**Background**

Isolation wards need medicine and meals carried in, and used trays carried out, without a nurse dressing for every trip. A hospital group wants a self-driving delivery robot. It is a waist-high, enclosed cabinet on wheels that staff load at one end of the corridor and unlock at the other. It shares floors, ramps and doorways with patients, beds and cleaners.

**Goals**

- Carry two GN 1/2 pans (325 x 265 mm), up to 150 mm deep with their lids, at 15 kg each.
- Load standing up: pan floors between 400 and 850 mm above the ground.
- Travel at 1 m/s and work nine hours on one charge.
- Climb 5 degree ramps fully loaded and cross 15 mm thresholds, loaded or empty.
- Keep the contents locked in transit. Authorised staff must still reach them if the power fails.
- Let one person wheel a dead robot out of the way.

**Constraints**

- Pass a 750 mm clear doorway with at least 60 mm free on each side. Length at most 700 mm, height at most 1,200 mm.
- Empty mass at most 70 kg.
- 48 V battery system, matching the group's chargers.
- Stop before touching a person standing in its way, including on a wet floor (friction 0.3). Near people it may creep, and any contact must then stop it.
- Never drive down a stair.
- Indoor use. Outside and bays are wiped daily with hospital disinfectant, and the bays must have no open seams.
- 200 robots a year. Factory cost at most 8,000 euros each, with all tooling paid off in the first year.

---

I size everything for 90 kg: my mass estimate is 58 kg empty, the pans add 30, and the rest is allowance. Starting up a 5 degree ramp at 0.5 m/s² takes 77 N for the slope, 45 N to accelerate and about 18 N of rolling drag, so 140 N. Two driven wheels of 140 mm diameter then need 140 x 0.07 / 2 = 4.9 N m each.

**Keeping the tyres down on a threshold**

Two driven wheels on the robot's middle line let it turn nearly on the spot, and castors at the four corners keep it upright. On a rigid frame that fails at the first threshold. With the front castors 15 mm up, the frame at the axle rises 15 x 213 / 376 = 8.5 mm and the tyres hang in the air.

Spring-loaded drive wheels would reach down, but their force is fixed. Set to four tenths of the empty weight, they press with 228 N. At friction 0.5 that gives 114 N of push, less than the 140 N I need loaded.

So each drive wheel shares a rocker with the rear castor on its side. The pivot is 80 mm behind the axle. A load over the axle puts 163/243 of itself on the pivots, and 133/213 of that on the tyres: about four tenths, whatever the pans weigh. Loaded, that is 353 N, or 177 N at friction 0.5.

The rocker is milled from 30 mm aluminium plate. It clamps the motor axle by its flats, turns on plastic bushes, and swings 4 degrees down and 6.5 up between rubber stops. The tyre's 177 N acts 55 mm outside the clamp. That is 9.7 N m on an axle section of about 254 mm³, or 38 MPa standing still.

The rocker has a price: the body can rear up about the pivots. A caged spring on each side, preloaded to 65 N at 185 mm from the pivot, adds 24 N m against it. An oil damper beside each spring lets the nose down slowly.

I buy hub motors with driver, encoder and brake built in: 8.5 N m rated, 25.5 peak, against 4.9 needed. There is no gearbox to house. Holding 90 kg on the ramp takes 2.7 N m a wheel, and the spring-applied brakes give 10. A ratchet handle at the rear pulls both brakes free through two cables, with no power.

**Two pans behind one door**

Side-by-side pans would need a cabinet well over 530 mm wide inside, which uses up the doorway margin. I stack them, with floors at 470 and 700 mm. Each bay is 272 mm wide and 327 deep, with a mouth 210 high. The frame is four 20 mm aluminium profiles between a 4 mm steel floor and a 4 mm aluminium roof. Stainless liners and aluminium shelves close the bays, and the seams are sealed with silicone.

Two doors would let each pan be locked separately, but need two locks, two hinge sets and two seals. The cost aim settles it: one tall door. Its arms curve round the cabinet's corner to a pivot hidden behind the shell, and it opens 105 degrees. A soft foam gasket and a sprung pin press the keeper on the bolt with about 36 N. The greased bolt then takes about 12 N to draw, and the lock gives 25.

**Stopping on a wet floor**

Only the tyres brake, so at friction 0.3 the robot slows at 0.4 x 0.3 x 9.81 = 1.2 m/s², less once braking shifts load onto the front castors. The drives allow 1.2 m/s at most. From there it slides 0.61 m, plus 0.16 m during the lidar's delay: 0.77 m. The lidar sits in a 24 mm slot between base and cabinet, and its 1,000 mm field ends 880 mm ahead of the bumper. Two floor sensors look 740 mm ahead of the castors; with their shorter delay the robot needs 0.67 m.

Down ramps the controller holds it to 0.5 m/s. Near people it creeps at 0.08 m/s, or at 0.05 down ramps, and safety edges under a rubber skin stop it on contact. A safety relay reads the lidar, floor sensors, edges and stop button, and takes the enable from both drives.

**Energy, boards and leads**

Standing loads take 63 W, traction 26 and holding off the brakes 25: 114 W. Nine hours need 1,026 Wh. Nine tenths of a 48 V, 25 Ah pack would last 9.5 h, and fall short once it had lost more than 5% of its capacity. I fit 30 Ah, about 1.3 kg heavier: it holds 1,440 Wh, and nine tenths of it lasts 11.4 h. Its 78 cells stand in six rows of thirteen, about 129 x 280 mm, with the sockets above them, in a case of 140 x 290 x 100 mm. It lies low in the middle, on the 5 mm floor plate. The power board and relay stand on a tray above it. Computer, radio and control board sit on the roof plate under the head, close to the screen. Three leads join the two levels through a tube in the lidar slot. The motor leads keep a loop where the rockers move, and the door's leads one at its hinge.

**Covers for two hundred a year**

The covers are large and curved. At a guess of 40,000 euros for one injection mould of this size, each cover would add 200 euros to every robot of the first year. I form them from ABS sheet over simple tools, trim them on a router and paint them. That asks for draft, an even wall and no moulded bosses, so routed ABS ribs are bonded inside to take the screws. Plates and brackets are laser cut and bent, which needs no tooling. Small shaped pieces such as light boxes and sensor holders are printed in nylon powder. The rubber bumper skin gets a mould, because its hollow section has to run round the whole base.

**Putting it together**

The chassis comes first: floor plate, rockers, castors, electronics tray, battery, deck. With a test box plugged in for the control board and stop button, it can be driven and tested bare. The cabinet frame is built on the bench and bolted down with four M8 screws. Then come the door, front shell, head, rear shell and skirts. To change the battery, the rear skirt and service panel come off, the two brake cables are unhooked and the pack slides out backwards.

**Check against the brief**

- Pans: met. The 325 mm length has 2 mm to spare in depth, the width 7 and the height 60. Under 15 kg a shelf sees 147 x 272 / 8 / (319 x 2² / 6) = 24 MPa, and yields at about 190. Floors at 470 and 700 mm: met.
- Speed: met, except down ramps, where the robot is held to 0.5 m/s so that it can stop in time, which the group must still be asked about; 1 m/s is 136 rpm at the wheel. Nine hours: met by calculation, 11.4 h with a new pack. Worn to 80%, it still gives 48 x 30 x 0.9 x 0.8 = 1,037 Wh, or 9.1 h. That is only 1% above the need, so the 114 W must be measured.
- Ramp: met on torque. At friction 0.3 the tyres push 106 N against 95 N of slope and drag, so a wet ramp is climbed with little in hand.
- 15 mm threshold: missed from rest, to be tested at speed. The castors need a run-up: at a square edge the loaded front pair takes 291 x 35.7 / 35 = 297 N of push, and the tyres give 177. The controller must back off for one, or the castors grow. I expect the empty robot to need more speed than the loaded one.
- Locked contents: met. Without power, staff need the key, and must also take out four screws and lift off the rear shell to reach the release knob. That is secure but slow.
- Moving a dead robot: met, by one handle at about 100 N and an 18 N push on the level.
- Doorway: met; about 556 mm wide, so 97 mm a side. Length 624 mm and height about 1,050 mm: met.
- Mass: met on the 58 kg estimate, to be weighed. Stainless shelves and door panel of the same thickness add about 5 kg, so the sums for 90 kg must then be redone.
- 48 V: met by the pack. Whether the group's chargers give its 54.6 V is still to be asked.
- Stopping short of a person: not shown going forwards on the level. The 0.77 m grows with the shifted load, which must be worked out from the mass centre's height; below 1.0 m/s² the top speed must drop. Astern there is no lidar; the robot creeps at 0.08 m/s and relies on ultrasonic sensors and the safety edge. Down a wet 5 degree ramp braking falls to about 0.3 m/s², and from 1.2 m/s it would slide 2.4 m. So the ramps are marked in the controller's map, and it slows to 0.5 m/s before it reaches them: 0.5² / (2 x 0.3) = 0.42 m, plus 0.07 m during the delay, is 0.49 m of the 880 mm. Not shown until the shifted load is counted, then to be tested; the limit rests on the controller alone, as the drives would still allow 1.2 m/s, so a slope sensor must enforce it separately.
- Contact at creep: met by calculation at the bumper on the level, to be tested. Missed above it: someone bending over can touch the cabinet first, which needs contact sensing too. At 0.15 m/s it would slide about 10 mm on a wet floor, and the edges give 9 after tripping. At 0.08 m/s, with 0.05 s of delay, it stops in 80 x 0.05 + 80² / (2 x 1,200) = 7 mm. Down a wet ramp at 0.05 m/s it takes 50 x 0.05 + 50² / (2 x 300) = 7 mm too, if the shifted load leaves it 300 mm/s².
- Stairs: not shown straight ahead on the level: the shifted load may use up the 70 mm left of the 740. Astern met square to the edge: it stops in 7 mm, and two sensors look down 59 mm behind the castors. Missed when turning next to a stair edge, or backing up to one at a steep slant, as no sensor watches the floor beside the robot. Each side needs a floor sensor that stops the robot before a wheel reaches the edge, and the safety relay two more inputs. Still to be worked out are where these sensors must look to cover the castors' sweep, how far the robot turns while it stops, and which way the relay then lets it leave.
- Cleaning: the bays' seams are met, with silicone. The door's foam gasket may soak up disinfectant and the acrylic windows may craze under alcohol, so both are to be tested. Chlorine attacks the bare aluminium shelves and door panel, so these must become stainless steel.
- Cost: not costed. One door, formed covers and laser-cut plates serve it. Parts, labour and tooling must still be added up against 8,000 euros.

One weakness remains outside the targets. Without the drive modules the empty body weighs about 49 kg, centred 86 mm ahead of the pivots, which holds the nose down with 41 N m; the springs add 24. A backward push at the head, 0.93 m above the pivots, lifts it past the springs' small gap at about 65 / 0.93 = 70 N. Anyone leaning on it can push that hard. The rubber stops end the tilt at 4 degrees, but a push of 58 x 9.81 x 0.163 / 1.0 = 93 N or less, forwards or backwards, topples it over castors that point inward. Front and rear castors must each move 35 mm outward, within the 76 mm left in length; that raises the push to only 113 N, so the robot must be push-tested from every side. Their wheels would then swing out to 298 mm from the axle, past the floor plate's edge. So the base has to grow at both ends, with new rockers, skirts and bumper, and the tyres' share of the load has to be worked out again.

The model that follows has neither the moved castors nor the floor sensors at the sides. Nor has it the slope sensor, contact sensing, or the stainless shelves and door panel. All must be in, and tested together with the speed limits, before we release it.

design.py (build123d, millimetres) builds the pieces and their assembly, and ends with product, the parts list, where each made piece names the folder of its shop programs. Its other words: bodies: what moves as one, the first standing still; joins: how the copies of a body hold; joints: a tree, each at 0 in the pose drawn; after: joints that move first; holds_by: the pair that keeps a setting, or hand, or load; flexible: thin and springy; stops: copies that meet at the end of a range; loops: pins that close a linkage; couples: gears, screws, belts and cables; followers: pushed along until they touch; rolls: how it runs on the floor; springs: their two ends; cables: drawn only; order: each copy with the way it comes from, and how far; show: about six seconds of the product at work; along: threaded on before the wire is fixed; carries: the load of its use; yearly: how many are made in a year; spec: the ratings, loads, sizes and flows of such a product; drives: what moves each axis; tools: tool points with their payload. Part 1 of 5:

FILE: design.py
"""Ward delivery robot: a differential-drive base under a locked two-bay cabinet. The front is -y."""

import functools
import math

from build123d import *


YEARLY = 200
UP, DOWN, FRONT, BACK, LEFT, RIGHT = (0, 0, 1), (0, 0, -1), (0, -1, 0), (0, 1, 0), (-1, 0, 0), (1, 0, 0)
SIDES = (-1, 1)
ON_BASE = (Align.CENTER, Align.CENTER, Align.MIN)
CLEARANCE = {3: 3.4, 4: 4.5, 5: 5.5, 6: 6.6, 8: 9, 10: 10.5}
PITCH = {3: 0.5, 4: 0.7, 5: 0.8, 6: 1, 8: 1.25, 10: 1.5}
CLINCH_HOLE, BRACKET_T = 5.4, 2  # for M4 clinch nuts; small aluminium brackets
STUD_D, STUD_HEAD, STUD_PLAY = 8, (14, 2), 0.3  # covers, head and battery tray slide under studs where no driver reaches
DOWEL = (3, 16)

# ---------------------------------------------------------------- skin
WALL, DOOR_WALL, BOND = 2.5, 2, 0.1  # formed covers, door skins, glue line
SEAM, SEAM_GAP = 40, 1.5  # y at which front and rear covers meet
DRAFT, PAST = 2, 8  # lean of the flanks at the seam; how far the forms run on past it
# A row is z and half width, then for the front and for the rear half: reach from the axle, corner radius,
SKIN = {
    "cabinet": [
        (385, 241, 233, 135, 38, 31, 226, 130, 33, 26),
        (406, 241, 233, 135, 38, 31, 226, 130, 33, 26),
        (470, 229, 214, 78, 24, 21, 206, 92, 19, 20),
        (540, 217, 200, 40, 14, 14, 191, 60, 9, 15),
        (620, 206, 193, 21, 9, 8, 185, 36, 4, 10),
        (695, 200, 192, 19, 8, 6, 185, 30, 4, 8),
        (755, 200, 192, 19, 8, 6, 185, 30, 4, 8),
        (850, 206, 192, 22, 8, 7, 185, 27, 4, 6),
        (935, 212, 192, 26, 8, 8, 185, 24, 4, 4),
        (1030, 212, 192, 26, 8, 8, 185, 24, 4, 4),
    ],
    "skirt": [
        (80, 264, 300, 50, 25, 20, 294, 60, 20, 20),
        (108, 264, 300, 50, 25, 20, 294, 60, 20, 20),
        (150, 261, 289, 60, 26, 21, 288, 68, 22, 21),
        (210, 256, 266, 86, 29, 24, 275, 85, 25, 23),
        (270, 251, 251, 114, 34, 28, 257, 110, 29, 25),
        (345, 245, 243, 135, 38, 31, 237, 130, 33, 26),
        (360, 242, 240, 132, 38, 31, 233, 127, 33, 26),
        (370, 235, 233, 125, 38, 31, 226, 120, 33, 26),
        (374, 230, 228, 120, 38, 31, 221, 115, 33, 26),
    ],
}
SKIRT_FOOT, SKIRT_TOP, CABINET_FOOT = 88, 370, 394
RIB_T, RIB_W, RAIL_T, RAIL_W = 8, 25, 6, 20  # bonded ribs of the door, the skirts and the cabinet
SKIRT_FIXINGS = {-1: ((243, 10), (40, -280)), 1: ((66, 278), (244, 56))}  # a screw and a stud on each side
RIB_IN, RIB_SCREWS, RIB_STUDS = 184, [(194, 10)], [(60, -210)]
RAIL_IN, RAIL_SCREWS = 184, [(191, -100), (196, 10)]

# Front of the base
PANEL_HALF, PANEL_FOOT, TRIM_GAP = 81, 113, 0.5
SCALLOP_R, SCALLOP_DEPTH = 32, 12  # the dip in the panel's top edge, before the lidar
BASE_LIGHT = [(PANEL_HALF, PANEL_FOOT), (102, PANEL_FOOT), (125, 262), (PANEL_HALF, 262)]
GRILLE_IN, GRILLE_FOOT, GRILLE_PITCH, GRILLE_SLOT = 98, 271, 9, 3
GRILLE_OUT = [133, 139, 144, 148, 151, 154, 155, 156, 156, 156]
SONAR_Z, SONAR_D, SONAR_BODY = 258, 16, (20, 18)
HORN, HORN_DEPTH = [(0, -20), (9, -20), (23, 5), (23, 19), (0, 19)], 5  # the shield-shaped dish round the sonar
CAMERA, CAMERA_PITCH, CAMERA_RISE, CAMERA_FOOT = (90, 25, 25), 45, 28, 29.5  # depth cameras and their brackets
THIN = 2.2  # wall of the printed pieces
SPEAKER, SPEAKER_PITCH = Location((116, -190, 311), (90, 28, 0)), 42
BASE_LED = Location((91, -242, 188), (69, 0, 90))
LED_BOARD, BOARD_T = (140, 10), 1.6

# Door, waist light and side pods
DOOR_GAP = 2.5
DOOR_EDGE = [(0, 431), (93, 431), (164, 442), (164, 943), (72, 966), (57, 947), (0, 955)]
HINGE_BEVEL, STILE_CHAMFER = 1.5, 4  # behind the door's hinge edge and on top of its stile, to swing clear of the jamb
NOTCH = [(0, 961), (55, 954), (66, 975), (0, 975)]
NOTCH_T, NOTCH_LAND, APERTURE_W = 1.5, 1.5, 96  # behind the window the shell is cut away, but for a land below and at both ends
WAIST, WAIST_H, WAIST_START, WAIST_END, STRIP_T = 724, 28, 168, 18, 1
WAIST_WINDOWS, WAIST_WINDOW_H, JAMB_X = [(-200, -112), (-106, -54), (-48, 6)], 20, 174  # behind the strip, with bridges between them and one beside the door
BADGE, BADGE_T, BADGE_RIM = [(0, 20), (40, 9), (40, -9), (0, -20)], 3, [(0, 28), (47, 13), (47, -13), (0, -28)]
POD_FRONT = -38
POD = [(200, 38, 848, 984), (224, 26, 852, 950), (245, 2, 855, 922)]  # x, rear y, foot and top
POD_WINDOW, POD_WINDOW_AT, POD_WINDOW_T = (23, 51), (230, 891), 1.5
POD_LENS, POD_LENS_AT = (21, 5), (230, 861)
POD_SCREWS, POD_SCREW_HOLE, POD_CABLE, POD_CABLE_D = [(-20, 928), (8, 875)], 3.5, (-20, 905), 10  # y, z
SIDE_LED = Location((179, -72, WAIST), (0, 90, 0)) * Rot(0, 0, 90) * Rot(0, -3.5, 0)

# Head: its own frame lies in the sloping rim
HEAD_TILT, HEAD_Z, HEAD_GAP = 7, 1000, 1
HEAD = Location((0, 0, HEAD_Z), (HEAD_TILT, 0, 0))
HEAD_RIM = [(0, -2), (5, -1.7), (7.5, 0.2), (9, 4)]  # height and inset of the rolled edge
HEAD_RIM_IN = [(-6, 0.2), (4, 0.75), (5.6, 1.8), (6.6, 4.7)]
PLATEAU = Location((0, 0, 25), (3, 0, 0))
PLATEAU_FRONT, PLATEAU_REAR = (123, 88, 10, 1, 1), (123, 135, 10, 1, 1)
SCREEN_WINDOW, SCREEN, SCREEN_GASKET_T, SQUEEZE, BEZEL_W = (222, 141), (234, 152, 14), 3, 1, 2.5
SCREEN_RAIL, SCREEN_RAIL_Y, VESA = (200, 10), 81.5, 75
SCREEN_SCREWS = [(s * 90, t * SCREEN_RAIL_Y) for s in SIDES for t in SIDES]
READER_WINDOW, READER_AT, READER_RIM = (38, 84), (156, 2), 4
READER, READER_PLACE = (44, 90, 12), Location((155.8, 2, 13.3), (1.8, 10.3, 0))
MIC_Y, MIC_PITCH, MIC_D = -132, 33, 3
MIC_BOARD, MIC_PLACE = (120, 14, 4), Location((0, MIC_Y, 10.5), (6, 0, 0))
LEG_X, LEG_Y, LEG_W, FOOT_X = 151, 71, 28, 166
HEAD_LEGS = [(s * FOOT_X, t * LEG_Y) for s in SIDES for t in SIDES]
HEAD_SCREWS, HEAD_STUDS, HEAD_SLIDE = HEAD_LEGS[1::2], [(s * FOOT_X, -61) for s in SIDES], 12

# Rear of the robot
STOP_Z, STOP_HOLE = 990, 22.3
STOP_PLATE, STOP_WINDOW, STOP_SCREWS = (70, 44, 3), (34, 42), [(s * 26, 165) for s in SIDES]  # width, foot and thickness
CUP_Z, CUP_D = (640, 880), 14
KEY_AT, KEY_BARREL, KEY_PLUG_D, KEY_PLAY = (140, 962), (16, 13.5, 16), 11, 0.2  # the rear shell's cam lock: M16 x 1, across its flats, and length
KEY_CAM, KEY_GRIP, KEY_SLOT = (30, 13, 2), 16.2, (34, 4)  # its cam drops through a slot in the roof
VENT, VENT_PITCH, HEAD_VENTS = (56, 4), 8, [(s * 85, 960 + 8 * k) for s in SIDES for k in range(5)]
FAN_AT, FAN_PITCH = (0, 226, 285), 50
FAN_VENTS = [(0, FAN_AT[2] + VENT_PITCH * k) for k in range(-3, 4)]
SERVICE_WINDOW, SERVICE_Z, SERVICE_Y, SERVICE_WALL = (160, 94), 160, 243, 3
SERVICE_SCREWS, SERVICE_FOOT, SERVICE_ROW = [(s * 46, 229) for s in SIDES], 58, 184
SWITCH_X, SOCKET_X, REAR_SONAR_X, RELEASE_AT = -36, 36, 63, (0, SERVICE_ROW)
RELEASE_BODY, RELEASE_REACH, RELEASE_STROKE, SHEATH_X = 45, 33, 20, 3  # the brakes' pull handle: its length inside and outside the panel
CONTACT, CONTACT_Y, CONTACT_Z, CONTACT_PITCH = (90, 10, 4), 280, (127, 147), 60
CONTACT_SCREWS = [(s * CONTACT_PITCH / 2, z) for z in CONTACT_Z for s in SIDES]
PEDESTAL, PEDESTAL_Z = (104, 40), sum(CONTACT_Z) / 2
PEDESTAL_SCREWS = [(s * 47, PEDESTAL_Z) for s in SIDES]

# ---------------------------------------------------------------- chassis
FLOOR_Z, FLOOR_T, DECK_T = 96, 5, 4
FLOOR_TOP, DECK_Z = FLOOR_Z + FLOOR_T, SKIRT_TOP - DECK_T
PILLAR_D, BAR_TAP, RISER_BORE, RISER_WASHER = 16, 20, 8.5, (21, 8.4, 4)  # DIN 7349
PILLARS = [(s * 172, y) for s in SIDES for y in (-100, 112)]
CASTOR_D, CASTOR_W, CASTOR_TRAIL, CASTOR_H, CASTOR_STEM, CASTOR_X, CASTOR_Y = 100, 46, 25, 128, 18, 130, 188
CASTORS, CASTOR_WELLS = [(s * CASTOR_X, t * CASTOR_Y) for t in SIDES for s in SIDES], (112, 136)
HAT_T, HAT_W, HAT_LEG, HAT_FOOT, HAT_PITCH = 5, 50, 42, 76, (30, 132)  # the front castors' brackets
HATS = [Location((x, y, 0), (0, 0, -45 * s)) for s, (x, y) in zip(SIDES, CASTORS)]
WHEEL_D, WHEEL_W, TRACK, AXLE_D, AXLE_FLATS, AXLE_BORE, BRAKE = 140, 46, 400, 15, 12, 7.5, (94, 24)
AXLE_Z = WHEEL_D / 2
LEVER_X, LEVER_R, LEVER_W, LEVER_T, ANCHOR_Y = 161.3, 110, 12, 2.5, (34, 46)  # a brake's hand-release lever, and the anchor of its cable's sheath

# On each side a rocker carries the drive wheel and the rear castor, so that four tenths of any load rest on the tyres
ROCKER_Y, DROOP, BUMP = 80, 4, 6.5  # its pivot, level with the axle; its swing in degrees
CARRIER_T, CARRIER_STEM, CARRIER_TOP, CARRIER_NOSE, CARRIER_BAR, CARRIER_NECK = 30, 26, 116, (-60, 75), (52, 86), (112, 146)
CAP_T, CAP_GAP, CAP_SCREW_Y, CAP_TAP = 12, 0.5, 17, 17
BUSH = (16.1, 18, 12, 24, 1)  # bore, outside, length, flange and its thickness
GUIDE_D, GUIDE_L = 16, CARRIER_T + 2 * BUSH[4] + 0.3
ANGLE_T, ANGLE_W, ANGLE_FLANGE, ANGLE_EYE, ANGLE_SCREWS = 4, 44, 28, 15, [(19, t * 14) for t in SIDES]
STOP_RING, STOP_RING_Y, DROOP_PLATE_T = (25, 8, 5), -48, 5

# A caged spring in the stop plate stands just clear of the floor plate: it takes no load off the tyre on a level floor, and holds the nose down once the body starts to rear
DROOP_SPRING = {"wire": 1.8, "outer": 24, "active_coils": 9, "free_length": 105, "fitted_length": 45}  # 65 N
PLUNGER_Y, PLUNGER_GAP, PLUNGER_STROKE, PLUNGER_D, PLUNGER_TAP, PLUNGER_WASHER = -105, 1.5, 13, 10, 12, (17, 6.4, 3)  # DIN 7349
SEAT_D, SEAT_T, SPIGOT_D, SPIGOT_L, SLEEVE_HOLE = 25, 3, 19.6, 12, 14
PLUNGER_Z = FLOOR_TOP + STOP_RING[2] + PLUNGER_GAP
CRANK_Y, CRANK_Z = -67.5, PLUNGER_Z + 2 * SEAT_T + DROOP_SPRING["fitted_length"]  # the stop plate's upright, and the underside of its top
CRANK_TOP = CRANK_Z + DROOP_PLATE_T
# A damper between the stop plate and the electronics tray lets the wheel drop freely, and the nose come down slowly
DAMPER_Y, DAMPER_TUBE, DAMPER_ROD, DAMPER_EAR = (-82, 80), (15, 90), (6, 85), (24, 40)
BALL_D, BALL_RISE, BALL_THREAD, SOCKET_D, SOCKET_L = 8, 9, 13, 13, 16

BATTERY, BATTERY_Y, TRAY_T, TRAY_LIP, TRAY_EAR = (140, 290, 100), -35, 2, 22, (52, 26, 24)  # an ear's x, width and length
BATTERY_Z = FLOOR_TOP + TRAY_T
TRAY_STUDS, TRAY_SCREWS = ([(s * TRAY_EAR[0], BATTERY_Y + t * (BATTERY[1] / 2 + reach)) for s in SIDES] for t, reach in zip(SIDES, (12, 17)))
BRIDGE, BRIDGE_TONGUE, BRIDGE_Z, BRIDGE_T, PAD = (240, 242), (124, -214), 210, 4, (60, 60, 10)
BRIDGE_TOP, BRIDGE_SCREWS, BRIDGE_CABLE_HOLES = BRIDGE_Z + BRIDGE_T, [(s * 84, t * 112) for s in SIDES for t in SIDES], [(s * 102, 0) for s in SIDES]
STANDOFF_H = 10
POWER_BOARD, POWER_AT, POWER_POSTS = (170, 120), (0, 42), [(4, 31), (19, -16)]  # turned round, with its fuses toward the rear; posts under its rows of plugs
CONTACTOR, CONTACTOR_AT = (40, 46, 56), (92, -60)
RELAY, RELAY_AT = (70, 62, 45), (-76, -61)
HUB, HUB_AT = (90, 50, 24), (14, -96)
RESISTOR, RESISTORS = (16, 50, 16), [(s * 25, -230) for s in SIDES]
# The front drop sensors look through the black panel at the floor 740 ahead of the castors, in the tyres' tracks; the rear ones look straight down
CLIFF, CLIFF_DIP, CLIFF_SPLAY, CLIFF_RISE, CLIFF_FOOT, CLIFF_SCREWS = (14, 30, 14), 19, 14, 36, (54, 22, 4), [(s * 18, 15) for s in SIDES]
CLIFF_HOLDERS = [Location((s * 35, -200, BRIDGE_TOP), (0, 0, s * CLIFF_SPLAY)) for s in SIDES]
REAR_CLIFFS = [Location((s * 60, 272, FLOOR_Z), (180, 0, 90)) for s in SIDES]
LIDAR_Y, LIDAR_Z, LIDAR_D, LIDAR_BASE, LIDAR_PITCH, LIDAR_SCREW_X = -196, 338, 48, (56, 56, 26), (43, 35), 44
LOW_CAMERA = (0, LIDAR_Y + LIDAR_PITCH[1] / 2 - CAMERA_FOOT, LIDAR_Z - BRACKET_T - CAMERA_RISE)  # middle of its back
TRUNK, TRUNK_D = (155, 25), (42, 37, 32)  # collar, spigot and bore, which passes the 16-way plug
DROP_LEAD_HOLES, EDGE_LEAD_HOLES, GROMMET_D = [(s * 92, 35) for s in SIDES], [(200, -108), (205, 108)], 20
FLOOR_CABLE_HOLES = DROP_LEAD_HOLES + EDGE_LEAD_HOLES
# Under the floor plate the rear drop sensors' leads are clipped between the castors, and the safety edges' leads beside the wheel
CLIP_D, CLIP_W, CLIP_T, CLIP_LEGS, CLIP_SCREW = 3, 10, 1.2, 2.6, 9.5
DROP_LEAD_X, DROP_CLIP_Y, EDGE_CLIP = 20, (245, 165, 85), (238, 84)
CLIPS = [*[Location((s * DROP_LEAD_X, y, FLOOR_Z), (180, 0, 90 - 90 * s)) for s in SIDES for y in DROP_CLIP_Y],
         *[Location((EDGE_CLIP[0], t * EDGE_CLIP[1], FLOOR_Z), (180, 0, 180)) for t in SIDES]]
TIE_RISE, TRUNK_TIES, DOOR_TIE, CORD_TIE = 10, (520, 700, 880), 872, 860

# Bumper: a rubber skin over two safety edges, on a steel band under the floor plate
BUMPER_FOOT, BUMPER_TOP, BUMPER_OUT, BUMPER_R, BUMPER_BLEND = 60, 86, 15, (10, 2.5), (25, 4.3)
BUMPER_WALL, BUMPER_LIP, RING_T, RING_IN, RING_Z, RING_FLAT = 3, 10, 2.5, 4.2, 60, 3
EDGE, EDGE_Z, EDGE_GAP, EDGE_LEAD = (16, 15), 60.5, 3, (26, 8)  # they trip at 20 N and 2 mm, and give 9 more

# ---------------------------------------------------------------- cabinet frame
BASE_Z, BASE_T, ROOF_Z, ROOF_T = 396, 4, 936, 4
BASE_TOP, ROOF_TOP = BASE_Z + BASE_T, ROOF_Z + ROOF_T
POST, POST_X, POST_Y, POST_PORT, POST_TAP = 20, 147, (-115, 130), 4.2, 15
POSTS = [(s * POST_X, y) for s in SIDES for y in POST_Y]
LINER_T, MOUTH, BAY_BACK, LINER_FLANGE = 1, -155, 172, 147  # a bay takes a GN 1/2 pan, 325 x 265
BAY_HALF = POST_X - POST / 2 - LINER_T
SHELF_T, SHELF_LIP, SHELF_Z = 2, 20, (470, 700, 930)
SHELF_SCREW, SHELF_WASHER = 13, (12, 4.3, 1.6)  # below a shelf's top; DIN 7349, across the post's slot
LINER_Z = SHELF_Z[1] - SHELF_SCREW  # its middle
ROOF_CABLE_HOLES = [(s * 160, -20) for s in SIDES]
COMPUTER, COMPUTER_AT = (104, 100, 42), (-82, 62)
RADIO, RADIO_AT = (80, 56, 22), (-75, -70)
CONTROL_BOARD, CONTROL_AT = (110, 100), (72, 50)
ROOF_FRONT, CAMERA_DIP = -153, 15
TOP_CAMERA = Location((0, -161, 975), (CAMERA_DIP, 0, 0))  # middle of its back; it sees from 14 degrees up to 44 down, and the floor from 1 m ahead
CAMERA_FEET = [(s * LIDAR_PITCH[0] / 2, ROOF_FRONT + CAMERA_FOOT) for s in SIDES]

# Door fittings
PIVOT, SWING, HINGE_Z, ARM_T, ARM_W = (-177, -166.5), 105, (620, 921.5), 10, 10
NECK, SPOKE, EYE_R, PIN_D = (21, 29), 80, (4.75, 6.5), 4  # gooseneck's radii and the angle of its spoke; lower and upper eye; lower pin
HINGE_BUSH, ROOF_BUSH, ROOF_EAR = (4.06, 5.5, 6, 9.5, 0.75), (6.06, 8, 6, 12, 1), -168
HINGE_T, HINGE_SCREWS, CHEEK = 5, (560, 592), HINGE_Z[0] - HINGE_BUSH[4]
PIN_L, PIN_PLAY, PIN_HEAD, PIN_GROOVE = 19, 0.03, (7, 1.5), (3.2, 16.3, 0.65)  # the groove for a DIN 6799 clip: diameter, place and width
STAY_PIN, STAY_POST, STAY_W, STAY_T, STAY_POST_D, STAY_FLANGE = (0, -168.5), (0, -138), 22, 3, 9.9, (18, 1.4)
STAY_Z = HINGE_Z[1] + ARM_T + 0.2
STAY_SHIM, STAY_SPRING = (16, 10, 0.5), (12.6, 10, 0.2, 0.8)  # the wave washer, 1.2 high when free, presses with 15 N
PIVOT_SCREW, STAY_SCREW = (6, 10, 5, 2.4, 9.5, 10, 4.5), (5, 6, 4, 2, 8, 9, 4)  # shoulder and its length, thread from and to, head and its height
PANEL_Y, PANEL_T, DOOR_HALF, DOOR_Z, STILE_T = -161, 2, 158, (446, 944), 10
GASKET_T, GASKET_W = 6, 8  # squeezed to 4
DOOR_LED_Y, LIGHT_WAY, BACKING_T, DOOR_LEAD_Z = -172, 22, 3, 806
DOOR_RIB_Z = (WAIST - LIGHT_WAY / 2 - RIB_T, WAIST + LIGHT_WAY / 2, DOOR_Z[1] - RIB_T)
PANEL_SCREWS = [(s * (DOOR_HALF - STILE_T / 2), z) for s in SIDES for z in (470, 680, 770, 905)]
ARM_SCREW_X, KEEPER_SCREW_X = ((-124, -108), (-124, -60, 60, 124)), (108, 124)
LOCK_X, LOCK_Y, KEEPER_Z, KEEPER_T, BOLT, BOLT_STROKE = 156, -139.5, 790, 4, 8, 10
KEEPER_X, KEEPER_TAPER = (148.5, 165), 1.5
LOCK, LOCK_TOP, LOCK_GRIP, LOCK_LEAD_Z = (26, 23, 52), 786, 17, 772
LOCK_PLATE_T, LOCK_PLATE_X, LOCK_PLATE_Z = 3, (138, 170), (674, 900)
GUARD_T, GUARD_Z, GUARD_FOOT, GUARD_PLAY = 1, (706, 801), 13, 1  # the box over the lock, and the room round the keeper in its slot
GUARD_SCREWS = [(POST_X, z + s * 8) for s, z in zip(SIDES, GUARD_Z)]
FERRULE_L, CORD_KNOB, CORD_KNOB_Z = 12, (14, 20), 880
LOCK_PLATE_Y = POST_Y[0] - POST / 2 - LOCK_PLATE_T
LOCK_SCREWS = [(LOCK_X + s * 9, LOCK_TOP - LOCK[2] / 2 + t * 19) for s in SIDES for t in SIDES]
EJECT_X, EJECT_Z, EJECT_STROKE, REED_Z = 153, 835, 10, 851
EJECT_SCREWS, EJECT_FLANGE = [(EJECT_X, 820), (EJECT_X, 864)], 5.5
EJECT_SPRING = {"wire": 0.6, "outer": 5.6, "active_coils": 18, "free_length": 41, "fitted_length": 26}  # 8 N


# ================================================================ features that pieces share
def facing(at, way):
    """A place at a point, with its z along way."""
    return Location(Plane(at, x_dir=(0, 1, 0) if abs(way[0]) > 0.9 else Vector(1, 0, 0) - Vector(way) * way[0], z_dir=way))


def block(x, y, z, mode=Mode.ADD):
    """A box between pairs of limits."""
    with Locations((sum(x) / 2, sum(y) / 2, sum(z) / 2)):
        Box(abs(x[1] - x[0]), abs(y[1] - y[0]), abs(z[1] - z[0]), mode=mode)


def boss(points, way, d, length, mode=Mode.ADD):
    with Locations(*[facing(p, way) for p in points]):
        Cylinder(d / 2, length, align=ON_BASE, mode=mode)


def bore(points, way, d, depth):
    boss(points, way, d, depth, Mode.SUBTRACT)


def lead_in(points, way, d, size=0.5):
    with Locations(*[facing(p, way) for p in points]):
        Cone(d / 2 + size, d / 2, size, align=ON_BASE, mode=Mode.SUBTRACT)


def tap(points, way, m, depth):
    """A blind thread, drilled three pitches deeper."""
    bore(points, way, m, depth)
    bore(points, way, m - PITCH[m], depth + 3 * PITCH[m])


def holes(points, d):
    with Locations(*points):
        Circle(d / 2, mode=Mode.SUBTRACT)


def at_z(points, z):
    return [(x, y, z) for x, y in points]


def at_y(points, y):
    return [(x, y, z) for x, z in points]


def polar(radius, angle):
    return radius * math.cos(math.radians(angle)), radius * math.sin(math.radians(angle))


def both(points):
    return [(s * x, y) for s in SIDES for x, y in points]


def corners(centre, pitch):
    return [(centre[0] + s * pitch[0] / 2, centre[1] + t * pitch[1] / 2) for s in SIDES for t in SIDES]


def point(place, *at):
    return tuple((place * Pos(*at)).position)


def spots(places, points):
    """Where the holes of placed pieces lie in plan."""
    return [point(place, *at)[:2] for place in places for at in points]


def stud_slots(studs, way):
    """Slots that are open along y, one way."""
    return slots([(x, y + way * 15) for x, y in studs], (30 + STUD_D + 2, STUD_D + 0.5, 90))


def board_holes(size, centre=(0, 0)):
    return corners(centre, (size[0] - 10, size[1] - 10))


def lugs(size, centre=(0, 0)):
    """The screw holes in the two feet of a boxed unit."""
    return [(centre[0], centre[1] + t * (size[1] / 2 + 6)) for t in SIDES]


def symmetric(half, radius, grow=0):
    """An outline from its right half, with round corners."""
    with BuildSketch() as outline:
        Polygon(*half, *[(-x, y) for x, y in half[-2:0:-1]], align=None)
        fillet([v for v in outline.vertices() if abs(v.X) > 1], radius)
        fillet([v for v in outline.vertices() if abs(v.X) < 1 and abs(v.Y - half[0][1]) + abs(half[0][1] - half[1][1]) > 1e-6
                and abs(v.Y - half[-1][1]) + abs(half[-1][1] - half[-2][1]) > 1e-6], 8 * radius)
        if grow:
            offset(amount=grow)
    return outline.sketch


def folded(line, t, r):
    """The section of a sheet bent along a centre line, with inside radius r."""
    line = [Vector(*p) for p in line]
    left = [Vector(a.Y - b.Y, b.X - a.X).normalized() for a, b in zip(line, line[1:])]
    out = [left[0], *((a + b) / (1 + a.dot(b)) for a, b in zip(left, left[1:])), left[-1]]
    with BuildSketch() as section:
        Polygon(*[p - n * (t / 2) for p, n in zip(line, out)], *[p + n * (t / 2) for p, n in zip(line, out)][::-1], align=None)
        for k in range(1, len(line) - 1):
            turn = math.copysign(1, left[k - 1].cross(left[k]).Z)
            for way, radius in ((turn, r), (-turn, r + t)):
                fillet(section.vertices().sort_by_distance(line[k] + out[k] * (way * t / 2))[0], radius)
    return section.sketch


def through_front(outline, mode, side=-1):
    """An outline in x and z, carried through the front half, or the rear."""
    extrude(Plane.XZ * outline, amount=400, dir=(0, side, 0), mode=mode)


# ================================================================ the skin
def stations(size, side, past=PAST, draft=DRAFT):
    """Ends and middles of the five tangent arcs of half a plan: flank, corner, end, corner, flank."""
    half, reach, corner, nose, flank = size
    a, b, d = (math.radians(v) for v in (nose, flank, draft))
    across, along = half - corner * (math.cos(b) - math.sin(a)), reach - side * SEAM + past - corner * (math.cos(a) - math.sin(b))
    rise, run = math.sin(b) - math.sin(d), math.cos(d) - math.cos(b)
    det = math.sin(a) * rise - run * (1 - math.cos(a))
    end, wing = (across * rise - along * run) / det, (along * math.sin(a) - across * (1 - math.cos(a))) / det
    x, y, turn, points = 0, reach, 0, [(0, side * reach)]
    for radius, to in ((end, nose), (corner, (nose + 90 - flank) / 2), (corner, 90 - flank), (wing, 90 - (flank + draft) / 2), (wing, 90 - draft)):
        to = math.radians(to)
        x, y, turn = x + radius * (math.sin(to) - math.sin(turn)), y + radius * (math.cos(to) - math.cos(turn)), to
        points.append((x, side * y))
    return [(-x, y) for x, y in points[:0:-1]] + points


def arcs(points):
    with BuildSketch() as outline:
        with BuildLine():
            for k in range(0, len(points) - 1, 2):
                ThreePointArc(*points[k:k + 3])
            if math.dist(points[0], points[-1]) > 1:
                Line(points[-1], points[0])
        make_face()
    return outline.sketch


def row_at(name, z, side, inset=0):
    """A half's sizes at any height, on curves that pass through the rows and never overshoot them."""
    rows = [r[:6] if side < 0 else r[:2] + r[6:] for r in SKIN[name]]
    rates = [[(v - u) / (b[0] - a[0]) for u, v in zip(a, b)] for a, b in zip(rows, rows[1:])]
    slopes = [rates[0], *([2 * p * q / (p + q) if p * q > 0 else 0 for p, q in zip(a, b)] for a, b in zip(rates, rates[1:])), rates[-1]]
    k = min(sum(r[0] <= z for r in rows), len(rows) - 1) - 1
    h = rows[k + 1][0] - rows[k][0]
    t, ends = (z - rows[k][0]) / h, list(zip(rows[k], rows[k + 1], slopes[k], slopes[k + 1]))[1:]
    half, reach, corner, nose, flank = ((1 + 2 * t) * (1 - t) ** 2 * a + t * (1 - t) ** 2 * h * p + t * t * (3 - 2 * t) * b + t * t * (t - 1) * h * q for a, b, p, q in ends)
    lean = [math.hypot(1, 6 * t * (1 - t) * (b - a) / h + (1 - t) * (1 - 3 * t) * p + t * (3 * t - 2) * q) for a, b, p, q in ends[:2]]
    return half - inset * lean[0], reach - inset * lean[1], corner - inset * min(lean), nose, flank


def half_plan(name, z, side, inset=0):
    return arcs(stations(row_at(name, z, side, inset), side))


def oval(front, rear):
    """A whole plan without a crease at the seam."""
    return arcs(stations(front, -1, 0, 0) + stations(rear, 1, 0, 0)[-2::-1])


def plan(name, z, inset):
    """The plan inside both halves of a skin."""
    front, rear = (stations(row_at(name, z, side, inset), side) for side in SIDES)
    x = front[-1][0] - 0.4
    return arcs([(-x, SEAM), *front[1:-1], (x, SEAM), *rear[-2:0:-1], (-x, SEAM)])


@functools.cache
def body(name, side, inset=0):
    """The solid inside the front (-1) or rear (1) half of a skin."""
    rows = SKIN[name]
    levels = [a[0] + (b[0] - a[0]) * k / 3 for a, b in zip(rows, rows[1:]) for k in range(3)] + [rows[-1][0]]
    with BuildPart() as solid:
        loft([Pos(0, 0, z) * half_plan(name, z, side, inset) for z in levels])
    return solid.part


def on_skin(at, way, side, inset=0):
    """Where a line meets the cabinet's skin, and the outward normal there."""
    point, normal = max(body("cabinet", side, inset).find_intersection_points(Axis(at, way)), key=lambda hit: hit[0].dot(Vector(way)))
    return point, normal


def skin_between(name, wall=WALL, side=-1):
    """Keeps of the piece in hand what lies in the skin's wall."""
    add(body(name, side), mode=Mode.INTERSECT)
    add(body(name, side, wall), mode=Mode.SUBTRACT)


def cover_half(name, side, foot, top):
    with BuildPart() as cover:
        block((-300, 300), (SEAM + side * SEAM_GAP / 2, side * 320), (foot, top))
        if name == "cabinet":
            split(bisect_by=Plane(HEAD).offset(-HEAD_GAP), keep=Keep.BOTTOM)
        skin_between(name, WALL, side)
    return cover.part


def slots(centres, size):
    with BuildSketch() as outline:
        with Locations(*centres):
            SlotOverall(*size)
    return outline.sketch


def rounded(centre, size, radius):
    with BuildSketch() as outline:
        with Locations(centre):
            RectangleRounded(*size, radius)
    return outline.sketch


def discs(centres, d):
    with BuildSketch() as outline:
        with Locations(*centres):
            Circle(d / 2)
    return outline.sketch


# ================================================================ skirts
def base_light_outline(side, inset):
    with BuildSketch() as outline:
        Polygon(*[(side * x, z) for x, z in BASE_LIGHT[::side]], align=None)
        offset(amount=-inset, kind=Kind.INTERSECTION)
        fillet(outline.vertices(), 2)
    return outline.sketch


def panel_opening():
    """One opening takes the sensor panel and both lights."""
    (x0, z0), (x1, _), (x2, z1), _ = BASE_LIGHT
    half = [(x1, z0 - TRIM_GAP), (x2, z1), (x0 + TRIM_GAP, z1), (x0 + TRIM_GAP, SKIRT_TOP + 20)]
    with BuildSketch() as outline:
        Polygon(*half, *[(-x, z) for x, z in half[::-1]], align=None)
        fillet(outline.vertices(), 2.1)
    return outline.sketch


def grille_slots():
    with BuildSketch() as outline:
        for k, out in enumerate(GRILLE_OUT):
            with Locations(*both([((GRILLE_IN + out) / 2, GRILLE_FOOT + k * GRILLE_PITCH)])):
                SlotOverall(out - GRILLE_IN, GRILLE_SLOT)
    return outline.sketch


def make_front_skirt():
    with BuildPart() as skirt:
        add(cover_half("skirt", -1, SKIRT_FOOT, SKIRT_TOP))
        through_front(panel_opening(), Mode.SUBTRACT)
        through_front(grille_slots(), Mode.SUBTRACT)
    return skirt.part


def service_opening(grow=0):
    return rounded((0, SERVICE_Z), [v + 2 * grow for v in SERVICE_WINDOW], 10 + grow)


def make_rear_skirt():
    with BuildPart() as skirt:
        add(cover_half("skirt", 1, SKIRT_FOOT, SKIRT_TOP))
        through_front(service_opening(), Mode.SUBTRACT, 1)
        through_front(slots(FAN_VENTS, VENT), Mode.SUBTRACT, 1)
    return skirt.part


def skirt_screws(side):
    return both(SKIRT_FIXINGS[side][:1])


def skirt_studs(side):
    return both(SKIRT_FIXINGS[side][1:])


def skirt_rib(side):
    with BuildPart() as rib:
        with BuildSketch():
            add(half_plan("skirt", FLOOR_TOP, side, WALL + BOND))
            with Locations((0, SEAM + side * 205)):
                Rectangle(600, 400, mode=Mode.INTERSECT)
            add(half_plan("skirt", FLOOR_TOP, side, WALL + RIB_W), mode=Mode.SUBTRACT)
            add(stud_slots(skirt_studs(side), -side), mode=Mode.SUBTRACT)
            holes(skirt_screws(side), CLEARANCE[4])
        extrude(amount=RAIL_T)
    return rib.part


def make_front_skirt_rib():
    return skirt_rib(-1)


def make_rear_skirt_rib():
    return skirt_rib(1)


def horn_outline(grow=0):
    return Pos(0, SONAR_Z) * symmetric(HORN, 5, grow)


def scallop():
    return discs([(0, SKIRT_TOP - SCALLOP_DEPTH + SCALLOP_R)], 2 * SCALLOP_R)


def make_sensor_panel():
    with BuildPart() as panel:
        block((-PANEL_HALF, PANEL_HALF), (-320, -180), (PANEL_FOOT, SKIRT_TOP))
        skin_between("skirt")
        through_front(horn_outline(), Mode.SUBTRACT)
        through_front(scallop(), Mode.SUBTRACT)
    return panel.part


def make_right_base_light():
    with BuildPart() as light:
        through_front(base_light_outline(1, TRIM_GAP), Mode.ADD)
        skin_between("skirt")
    return light.part


def make_left_base_light():
    with BuildPart() as light:
        add(mirror(make_right_base_light(), Plane.YZ, mode=Mode.PRIVATE))
    return light.part


def other_side(place):
    """The same place on the left of the robot."""
    plane, flip = Plane(place), lambda v: Vector(-v.X, v.Y, v.Z)
    return Location(Plane(flip(plane.origin), flip(plane.x_dir), flip(plane.z_dir)))


SPEAKERS, BASE_LEDS, SIDE_LEDS = ([other_side(place), place] for place in (SPEAKER, BASE_LED, SIDE_LED))
SONAR_Y = HORN_DEPTH - row_at("skirt", SONAR_Z, -1)[1]


def seen_from(place, part, left=False):
    """A piece about a place of its own; the left one is its mirror image."""
    with BuildPart() as piece:
        add(other_side(place).inverse() * mirror(part, Plane.YZ, mode=Mode.PRIVATE) if left else place.inverse() * part)
    return piece.part


def light_box():
    """Bonded behind the skirt's opening: it joins skirt, light and panel, and holds the LED board."""
    (x0, z0), (x1, _), (x2, z1), _ = BASE_LIGHT
    with BuildPart() as box:
        with BuildSketch(Plane.XZ):
            Polygon((x0 - 10, z0 - 3.5), (x1 + 9, z0 - 3.5), (x2 + 9, z1 + 5), (x0 - 10, z1 + 5), align=None)
            fillet(vertices(), 4)
        extrude(amount=400)
        add(body("skirt", -1, WALL + BOND + THIN), mode=Mode.SUBTRACT)
        with Locations(BASE_LED * Pos(0, 0, -THIN)):
            Box(LED_BOARD[0] + 6, 17, 40, align=ON_BASE)
        add(body("skirt", -1, WALL + BOND), mode=Mode.INTERSECT)
        with Locations(BASE_LED):
            Box(LED_BOARD[0] + 2, 13, 60, align=ON_BASE, mode=Mode.SUBTRACT)
            with Locations((LED_BOARD[0] / 2, 0, 5)):
                Box(10, 5, 5, mode=Mode.SUBTRACT)  # lead
    return box.part


def make_left_light_box():
    return seen_from(BASE_LED, light_box(), True)


def make_right_light_box():
    return seen_from(BASE_LED, light_box())


def speaker_cup():
    """Bonded behind the grille, with a tab that backs the sensor panel's edge."""
    z = SPEAKER.position.Z
    with BuildPart() as cup:
        block((PANEL_HALF - 10, GRILLE_IN + 12), (-180, -300), (z - 12, z + 12))
        add(body("skirt", -1, WALL + BOND + THIN), mode=Mode.SUBTRACT)
        with Locations(SPEAKER):
            Cylinder(27, 45, align=ON_BASE)
            with GridLocations(SPEAKER_PITCH, SPEAKER_PITCH, 2, 2):
                Cylinder(4.5, 45, align=ON_BASE)
                Cylinder(1.15, 10, align=ON_BASE, mode=Mode.SUBTRACT)
            Cylinder(23.5, 60, align=ON_BASE, mode=Mode.SUBTRACT)
        add(body("skirt", -1, WALL + BOND), mode=Mode.INTERSECT)
    return cup.part


def make_left_speaker_cup():
    return seen_from(SPEAKER, speaker_cup(), True)


def make_right_speaker_cup():
    return seen_from(SPEAKER, speaker_cup())


def make_sonar_collar():
    """Its dish fills the panel's opening; its flange is bonded behind."""
    face = Plane.XZ.offset(-SONAR_Y)
    with BuildPart() as collar:
        extrude(face.offset(-8) * horn_outline(2.5), amount=25)
        add(body("skirt", -1, WALL + BOND), mode=Mode.INTERSECT)
        extrude(face.offset(-6) * horn_outline(-0.3), amount=25)
        add(body("skirt", -1), mode=Mode.INTERSECT)
        boss([(0, SONAR_Y + 22, SONAR_Z)], FRONT, SONAR_BODY[0] + 6, 15)
        throat = Pos(0, SONAR_Z) * scale(symmetric(HORN, 5), 0.5, mode=Mode.PRIVATE)
        slope = (row_at("skirt", SONAR_Z - 1, -1)[1] - row_at("skirt", SONAR_Z + 1, -1)[1]) / 2
        mouth = facing((0, SONAR_Y - HORN_DEPTH - 0.8, SONAR_Z), tuple(Vector(0, -1, slope).normalized())) * symmetric(HORN, 5, -0.3)
        loft([face * throat, mouth], mode=Mode.SUBTRACT)
        bore([(0, SONAR_Y + 30, SONAR_Z)], FRONT, SONAR_BODY[0] + 0.2, 22)
        bore([(0, SONAR_Y + 30, SONAR_Z)], FRONT, SONAR_D + 0.4, 40)
    return collar.part


def make_fan_duct():
    x, y, z = FAN_AT
    with BuildPart() as duct:
        extrude(Plane.XZ.offset(-y) * rounded((x, z), (66, 66), 6), amount=-50)
        add(body("skirt", 1, WALL + BOND), mode=Mode.INTERSECT)
        bore([FAN_AT], BACK, 57, 50)
        bore(at_y(corners((x, z), (FAN_PITCH, FAN_PITCH)), y), BACK, 3.1, 12)
    return duct.part


def make_service_panel():
    """Stands on the floor plate behind the rear skirt's window; its flanges close the recess."""
    t, (w, h) = SERVICE_WALL, SERVICE_WINDOW
    web, side, foot, low, high = SERVICE_Y - t / 2, w / 2 + 4, FLOOR_TOP + t / 2, SERVICE_Z - h / 2 - 3, SERVICE_Z + h / 2
    with BuildPart() as panel:
        extrude(Pos(0, 0, low) * folded([(-side, web + 50), (-side, web), (side, web), (side, web + 50)], t, t), amount=high - low, dir=UP)
        with BuildSketch(Plane.YZ):  # the flanges follow the skirt
            Polygon((web - t, low), (web + 39, low), (web + 19, high), (web - t, high), align=None)
        extrude(amount=w, both=True, mode=Mode.INTERSECT)
        extrude(Plane.YZ * folded([(web - 22, foot), (web, foot), (web, high + 5), (web + 18, high + 5)], t, t), amount=side - 5, both=True)
        for s in SIDES:  # clear of the castors
            block((s * SERVICE_FOOT, s * side), (web - 25, web + t), (FLOOR_TOP, low - 2), Mode.SUBTRACT)
        through_front(rounded((0, PEDESTAL_Z), (78, 30), 4), Mode.SUBTRACT, 1)
        bore(at_y([RELEASE_AT], SERVICE_Y), FRONT, 16.4, t)
        bore(at_y(PEDESTAL_SCREWS, SERVICE_Y), FRONT, CLEARANCE[3], t)
        for x, d in ((SWITCH_X, 22.3), (SOCKET_X, 16.4), (-REAR_SONAR_X, SONAR_D + 0.4), (REAR_SONAR_X, SONAR_D + 0.4)):
            bore([(x, SERVICE_Y, SERVICE_ROW)], FRONT, d, t)
        bore(at_z(SERVICE_SCREWS, FLOOR_TOP), UP, CLEARANCE[4], t)
    return panel.part


def make_contact_pedestal():
    """Insulates the dock contacts and brings them out to the skirt's face."""
    seat, depth = Plane.XZ.offset(-SERVICE_Y), CONTACT_Y - SERVICE_Y
    with BuildPart() as pedestal:
        extrude(seat * rounded((0, PEDESTAL_Z), PEDESTAL, 8), amount=depth, dir=BACK)
        extrude(seat * rounded((0, PEDESTAL_Z), [v - 2 * THIN for v in PEDESTAL], 8 - THIN), amount=depth - 4, dir=BACK, mode=Mode.SUBTRACT)
        boss(at_y(PEDESTAL_SCREWS, SERVICE_Y), BACK, 8, depth)
        bore(at_y(PEDESTAL_SCREWS, SERVICE_Y), BACK, 2.3, 10)
        bore(at_y(CONTACT_SCREWS, CONTACT_Y), FRONT, CLEARANCE[3], 5)
    return pedestal.part


def make_dock_contact():
    with BuildPart() as contact:
        with BuildSketch():
            SlotOverall(*CONTACT[:2])
            holes(both([(CONTACT_PITCH / 2, 0)]), 3)
        extrude(amount=CONTACT[2])
    return contact.part


# ================================================================ chassis
DRIVES = [Pos(s * CASTOR_X, 0, 0) for s in SIDES]
ANGLES = [drive * Pos(s * GUIDE_L / 2, ROCKER_Y, 0) * Rot(0, 0, 90 - 90 * s) for drive in DRIVES for s in SIDES]
SKIRT_SCREWS, SKIRT_STUDS = skirt_screws(-1) + skirt_screws(1), skirt_studs(-1) + skirt_studs(1)
RESISTOR_SCREWS = [p for at in RESISTORS for p in lugs(RESISTOR, at)]


def floor_taps():
    return {5: spots(HATS, corners((0, 0), HAT_PITCH)) + spots(ANGLES, ANGLE_SCREWS) + TRAY_SCREWS,
            4: SERVICE_SCREWS + SKIRT_SCREWS + SKIRT_STUDS + TRAY_STUDS + spots(CLIPS, [(CLIP_SCREW, 0)]),
            3: RESISTOR_SCREWS + spots(REAR_CLIFFS, lugs(CLIFF))}


def make_floor_plate():
    with BuildPart() as plate:
        with BuildSketch():
            add(plan("skirt", FLOOR_TOP, WALL + 1.5))
            for s in SIDES:
                for at, size in (((TRACK / 2, 0), (WHEEL_W + 8, WHEEL_D + 10)), ((CASTOR_X + 38, 0), (54, BRAKE[0] + 2)),  # wheel and brake
                                 ((CASTOR_X + 2, 1), (CARRIER_T + 10, 2 * CARRIER_STEM + 14)), ((CASTOR_X - 28, 0), (36, 24)),  # the rocker's stem and the motor lead
                                 ((CASTOR_X, ROCKER_Y + 32), (CARRIER_T + 6, 60))):  # its neck
                    add(rounded((s * at[0], at[1]), size, 5), mode=Mode.SUBTRACT)
            holes(CASTORS[:2], CASTOR_WELLS[0])
            holes(CASTORS[2:], CASTOR_WELLS[1])
            holes(PILLARS + BRIDGE_SCREWS, CLEARANCE[8])
            holes(FLOOR_CABLE_HOLES, GROMMET_D)
            for m, points in floor_taps().items():
                holes(points, m)
        extrude(amount=FLOOR_T)
    return plate.part


def make_deck():
    with BuildPart() as deck:
        with BuildSketch():
            add(plan("skirt", SKIRT_TOP, WALL + 1))
            with Locations((0, LIDAR_Y - 25)):
                SlotCenterToCenter(50, LIDAR_D + 3, rotation=90, mode=Mode.SUBTRACT)
            holes(PILLARS, 12.2)  # the risers' spigots
            holes(both([(LIDAR_SCREW_X, LIDAR_Y)]), CLEARANCE[4])
            holes([TRUNK], TRUNK_D[1] + 0.3)
        extrude(amount=DECK_T)
    return deck.part


def tapped_bar(d, length):
    with BuildPart() as bar:
        Cylinder(d / 2, length, align=ON_BASE)
        chamfer(bar.edges().filter_by(GeomType.CIRCLE), 0.5)
        tap([(0, 0, 0)], UP, 8, BAR_TAP)
        tap([(0, 0, length)], DOWN, 8, BAR_TAP)
    return bar.part


def make_pillar():
    return tapped_bar(PILLAR_D, DECK_Z - FLOOR_TOP)


def make_short_pillar():
    return tapped_bar(PILLAR_D, BRIDGE_Z - FLOOR_TOP)


def spool(bore_d, steps):
    """A turned sleeve, from steps of diameter, start and end."""
    with BuildPart() as sleeve:
        for d, z0, z1 in steps:
            boss([(0, 0, z0)], UP, d, z1 - z0)
        chamfer([e for k in (0, -1) for e in sleeve.faces().sort_by(Axis.Z)[k].edges()], 0.5)
        Hole(bore_d / 2)
    return sleeve.part


RISER_STEPS = [(12, -3, 0), (18, 0, BASE_Z - SKIRT_TOP), (12, BASE_Z - SKIRT_TOP, BASE_Z - SKIRT_TOP + 3)]
TUBE_STEPS = [(TRUNK_D[1], -5, 0), (TRUNK_D[0], 0, BASE_Z - SKIRT_TOP), (TRUNK_D[1], BASE_Z - SKIRT_TOP, BASE_Z - SKIRT_TOP + 5)]


def make_riser():
    return spool(RISER_BORE, RISER_STEPS)


def make_trunk_tube():
    return spool(TRUNK_D[2], TUBE_STEPS)


def stud(grip):
    """A lead-in under its head guides the slot in."""
    (head, high), neck = STUD_HEAD, grip + STUD_PLAY
    with BuildPart() as part:
        boss([(0, 0, neck)], UP, head, high)
        chamfer(part.edges().filter_by(GeomType.CIRCLE).sort_by(Axis.Z)[0], 1)
        boss([(0, 0, 0)], UP, STUD_D, neck)
        Hole(CLEARANCE[4] / 2)
    return part.part


def make_cover_stud():
    return stud(RAIL_T)


def make_sheet_stud():
    return stud(BRACKET_T)


def make_guide():
    """The rocker's pivot, clamped between two angles."""
    return spool(CLEARANCE[10], [(GUIDE_D, 0, GUIDE_L)])


def make_pivot_angle():
    """About the pivot; x = 0 is the face that the guide bears on."""
    mid, top = ANGLE_T / 2, FLOOR_Z - ANGLE_T / 2
    with BuildPart() as angle:
        extrude(Plane.XZ * folded([(mid, AXLE_Z - ANGLE_EYE), (mid, top), (ANGLE_FLANGE, top)], ANGLE_T, ANGLE_T), amount=ANGLE_W / 2, both=True)
        fillet(angle.edges().filter_by(Axis.X).group_by(Axis.Z)[0], ANGLE_EYE)
        bore([(0, 0, AXLE_Z)], RIGHT, CLEARANCE[10], ANGLE_T)
        bore(at_z(ANGLE_SCREWS, FLOOR_Z), DOWN, CLEARANCE[5], ANGLE_T)
    return angle.part


def make_castor_bracket():
    foot, top = FLOOR_TOP + HAT_T / 2, CASTOR_H + HAT_T / 2
    half = [(HAT_LEG, top), (HAT_LEG, foot), (HAT_FOOT, foot)]
    with BuildPart() as bracket:
        extrude(Plane.YZ * folded([(-y, z) for y, z in half[::-1]] + half, HAT_T, HAT_T), amount=HAT_W / 2, both=True)
        bore([(0, 0, CASTOR_H)], UP, CLEARANCE[10], HAT_T)
        bore(at_z(corners((0, 0), HAT_PITCH), FLOOR_TOP), UP, CLEARANCE[5], HAT_T)
    return bracket.part

CARRIER_FOOT, TAIL_TOP = AXLE_Z - AXLE_FLATS / 2 + CAP_GAP, CASTOR_H + CASTOR_STEM


def carrier_outline():
    """In y and z: a nose for the stop, a stem over the axle, a bar to the pivot, and a neck that rises clear of the castor's swing to its seat."""
    (nose, nose_top), (low, high), stem, tail = CARRIER_NOSE, CARRIER_BAR, CARRIER_STEM, CASTOR_Y + 18
    hollows = [(stem + 8, CARRIER_FOOT), (CARRIER_NECK[1], CASTOR_H), (ROCKER_Y + 4, high), (stem, high), (-stem, nose_top)]
    with BuildSketch() as outline:
        Polygon((nose, CARRIER_FOOT), hollows[0], (ROCKER_Y - 24, low), (ROCKER_Y + 14, low), hollows[1], (tail, CASTOR_H), (tail, TAIL_TOP), (CARRIER_NECK[0], TAIL_TOP),
                *hollows[2:4], (stem, CARRIER_TOP), (-stem, CARRIER_TOP), hollows[4], (nose, nose_top), align=None)
        fillet([outline.vertices().sort_by_distance(at)[0] for at in hollows], 8.5)
    return outline.sketch


def make_wheel_carrier():
    """The rocker. The axle lies in a notch by its flats."""
    with BuildPart() as carrier:
        extrude(Plane.YZ * carrier_outline(), amount=CARRIER_T / 2, both=True)
        block((-CARRIER_T, CARRIER_T), (-AXLE_D / 2 - 0.05, AXLE_D / 2 + 0.05), (CARRIER_FOOT, AXLE_Z + AXLE_FLATS / 2), Mode.SUBTRACT)
        bore([(-CARRIER_T / 2, ROCKER_Y, AXLE_Z)], RIGHT, BUSH[1], CARRIER_T)
        for s in SIDES:
            lead_in([(s * CARRIER_T / 2, ROCKER_Y, AXLE_Z)], (-s, 0, 0), BUSH[1])
        tap([(0, t * CAP_SCREW_Y, CARRIER_FOOT) for t in SIDES], UP, 6, CAP_TAP)
        tap([(0, t * CAP_SCREW_Y, CARRIER_TOP) for t in SIDES], DOWN, 6, CAP_TAP)
        bore([(0, CASTOR_Y, CASTOR_H)], UP, 10, CASTOR_STEM)
    return carrier.part


def make_axle_cap():
    with BuildPart() as cap:
        with BuildSketch():
            RectangleRounded(CARRIER_T, 2 * CARRIER_STEM + 4, 4)
            holes([(0, t * CAP_SCREW_Y) for t in SIDES], CLEARANCE[6])
        extrude(amount=CAP_T)
    return cap.part


def make_stop_plate():
    """Its foot reaches over the floor plate and ends the wheel's drop; its cranked top carries the spring and the damper."""
    t, half = DROOP_PLATE_T, CARRIER_T / 2
    foot, top = CARRIER_TOP + t / 2, CRANK_Z + t / 2
    with BuildPart() as plate:
        extrude(Plane.YZ * folded([(CARRIER_STEM, foot), (CRANK_Y, foot), (CRANK_Y, top), (PLUNGER_Y - half, top)], t, t), amount=half, both=True)
        fillet([e for k in (0, -1) for e in plate.edges().filter_by(Axis.Z).group_by(Axis.Y)[k]], 4)
        bore([(0, s * CAP_SCREW_Y, CARRIER_TOP) for s in SIDES], UP, CLEARANCE[6], t)
        bore([(0, DAMPER_Y[0], CRANK_Z)], UP, CLEARANCE[6], t)
        bore([(0, PLUNGER_Y, CRANK_Z)], UP, SLEEVE_HOLE, t)
    return plate.part


PLUNGER_STEPS = [(SEAT_D, SEAT_T), (SPIGOT_D, SEAT_T + SPIGOT_L), (PLUNGER_D - 0.2, CRANK_TOP - PLUNGER_Z)]
SLEEVE_STEPS = [(SPIGOT_D, SPIGOT_L + PLUNGER_STROKE - DROOP_SPRING["fitted_length"] - SEAT_T, -SEAT_T), (SEAT_D, -SEAT_T, 0), (SLEEVE_HOLE + 0.06, 0, DROOP_PLATE_T - 0.5)]


def make_plunger():
    """Its sole at z = 0."""
    with BuildPart() as plunger:
        for d, height in PLUNGER_STEPS:
            boss([(0, 0, 0)], UP, d, height)
        chamfer(plunger.edges().sort_by(Axis.Z)[-1], 0.5)
        tap([(0, 0, CRANK_TOP - PLUNGER_Z)], DOWN, 6, PLUNGER_TAP)
    return plunger.part


def make_plunger_sleeve():
    """Guides the plunger, seats the spring and ends the stroke. Its collar bears at z = 0."""
    return spool(PLUNGER_D, SLEEVE_STEPS)


def ring(outer, inner, height):
    with BuildPart() as part:
        Cylinder(outer / 2, height, align=ON_BASE)
        Hole(inner / 2)
    return part.part


def coil(spring):
    return ring(spring["outer"], spring["outer"] - 2 * spring["wire"], spring["fitted_length"])


def make_droop_spring():
    return coil(DROOP_SPRING)


def make_stop_ring():
    return ring(*STOP_RING)


def make_battery_tray():
    """Lies on the floor plate and slides out rearward with the pack."""
    side, end, floor, (ear, ear_w, ear_l) = BATTERY[0] / 2 + 2, BATTERY[1] / 2 + 2, BATTERY_Z - TRAY_T / 2, TRAY_EAR
    channel = lambda half: folded([(-half, floor + TRAY_LIP), (-half, floor), (half, floor), (half, floor + TRAY_LIP)], TRAY_T, TRAY_T)
    with BuildPart() as tray:
        extrude(Plane.XZ.offset(-BATTERY_Y) * channel(side), amount=end - 8, both=True)
        extrude(Plane.YZ * Pos(BATTERY_Y, 0) * channel(end), amount=ear - ear_w / 2 - 5, both=True)
        with BuildSketch(Plane.XY.offset(FLOOR_TOP)):
            with Locations(*both([(ear, BATTERY_Y)])):
                RectangleRounded(ear_w, BATTERY[1] + 2 * ear_l, 4)
            add(stud_slots(TRAY_STUDS, -1), mode=Mode.SUBTRACT)
            holes(TRAY_SCREWS, CLEARANCE[5])
        extrude(amount=TRAY_T)
    return tray.part


POWER_STANDOFFS = spots([Location((*POWER_AT, 0), 180)], board_holes(POWER_BOARD) + POWER_POSTS)


def bridge_taps():
    return {4: lugs(CONTACTOR, CONTACTOR_AT) + lugs(RELAY, RELAY_AT) + lugs(HUB, HUB_AT), 3: POWER_STANDOFFS + spots(CLIFF_HOLDERS, CLIFF_SCREWS)}


def make_electronics_tray():
    """Stands over the battery and holds it down through a foam pad; its ears take the dampers."""
    with BuildPart() as tray:
        with BuildSketch():
            RectangleRounded(*BRIDGE, 8)
            add(rounded((0, BRIDGE_TONGUE[1] / 2), (BRIDGE_TONGUE[0], -BRIDGE_TONGUE[1]), 8))
            add(rounded((0, DAMPER_Y[1]), (2 * CASTOR_X + DAMPER_EAR[0], DAMPER_EAR[1]), 8))
            holes(both([(CASTOR_X, DAMPER_Y[1])]), CLEARANCE[6])
            holes(BRIDGE_SCREWS, CLEARANCE[8])
            holes(BRIDGE_CABLE_HOLES, GROMMET_D + 5)
            for m, points in bridge_taps().items():
                holes(points, m)
        extrude(amount=BRIDGE_T)
    return tray.part


CLIFF_SEAT = Rot(CLIFF_DIP, 0, 0) * facing((0, 0, CLIFF_RISE), FRONT) * Rot(0, 0, 90)
CLIFFS = [holder * CLIFF_SEAT for holder in CLIFF_HOLDERS] + REAR_CLIFFS


def make_sensor_holder():
    w, length, t = CLIFF_FOOT
    with BuildPart() as holder:
        with Locations(Rot(CLIFF_DIP, 0, 0)):
            block((-w / 2, w / 2), (0, 8), (0, CLIFF_RISE + CLIFF[0] / 2))
        block((-w / 2, w / 2), (0, length), (0, t))
        bore(at_z(CLIFF_SCREWS, 0), UP, CLEARANCE[3], t)
        with Locations(CLIFF_SEAT):
            bore(at_z(lugs(CLIFF), 0), DOWN, 2.3, 8)
    return holder.part


def make_battery_pad():
    with BuildPart() as pad:
        extrude(rounded((0, 0), PAD[:2], 5), amount=PAD[2])
    return pad.part


def make_lidar_bracket():
    top, low = DECK_Z - LIDAR_Z - BRACKET_T / 2, -BRACKET_T / 2
    with BuildPart() as bracket:
        extrude(Plane.XZ * folded([(-52, top), (-32, top), (-32, low), (32, low), (32, top), (52, top)], BRACKET_T, BRACKET_T), amount=26, both=True)
        bore(at_z(corners((0, 0), LIDAR_PITCH), 0), DOWN, CLEARANCE[3], BRACKET_T)
        bore(at_z(both([(LIDAR_SCREW_X, 0)]), top + low), UP, CLINCH_HOLE, BRACKET_T)
    return bracket.part


# ================================================================ bumper
def bumper_stations(inset):
    """Round the skirts' foot from the rear left, with an arc across each seam."""
    run, lean = BUMPER_BLEND
    rows = [row_at("skirt", SKIRT_FOOT, side, inset) for side in SIDES]
    drop = (run + PAST) * math.tan(math.radians(lean + DRAFT) / 2)
    front, rear = (stations((half - drop, *rest), side, -run, lean) for (half, *rest), side in zip(rows, SIDES))
    x = front[-1][0] + run * math.tan(math.radians(lean) / 2)
    return [*rear[4::-1], (-x, SEAM), *front, (x, SEAM), *rear[:3:-1]]


def bumper_plan(inset):
    return arcs(bumper_stations(inset))
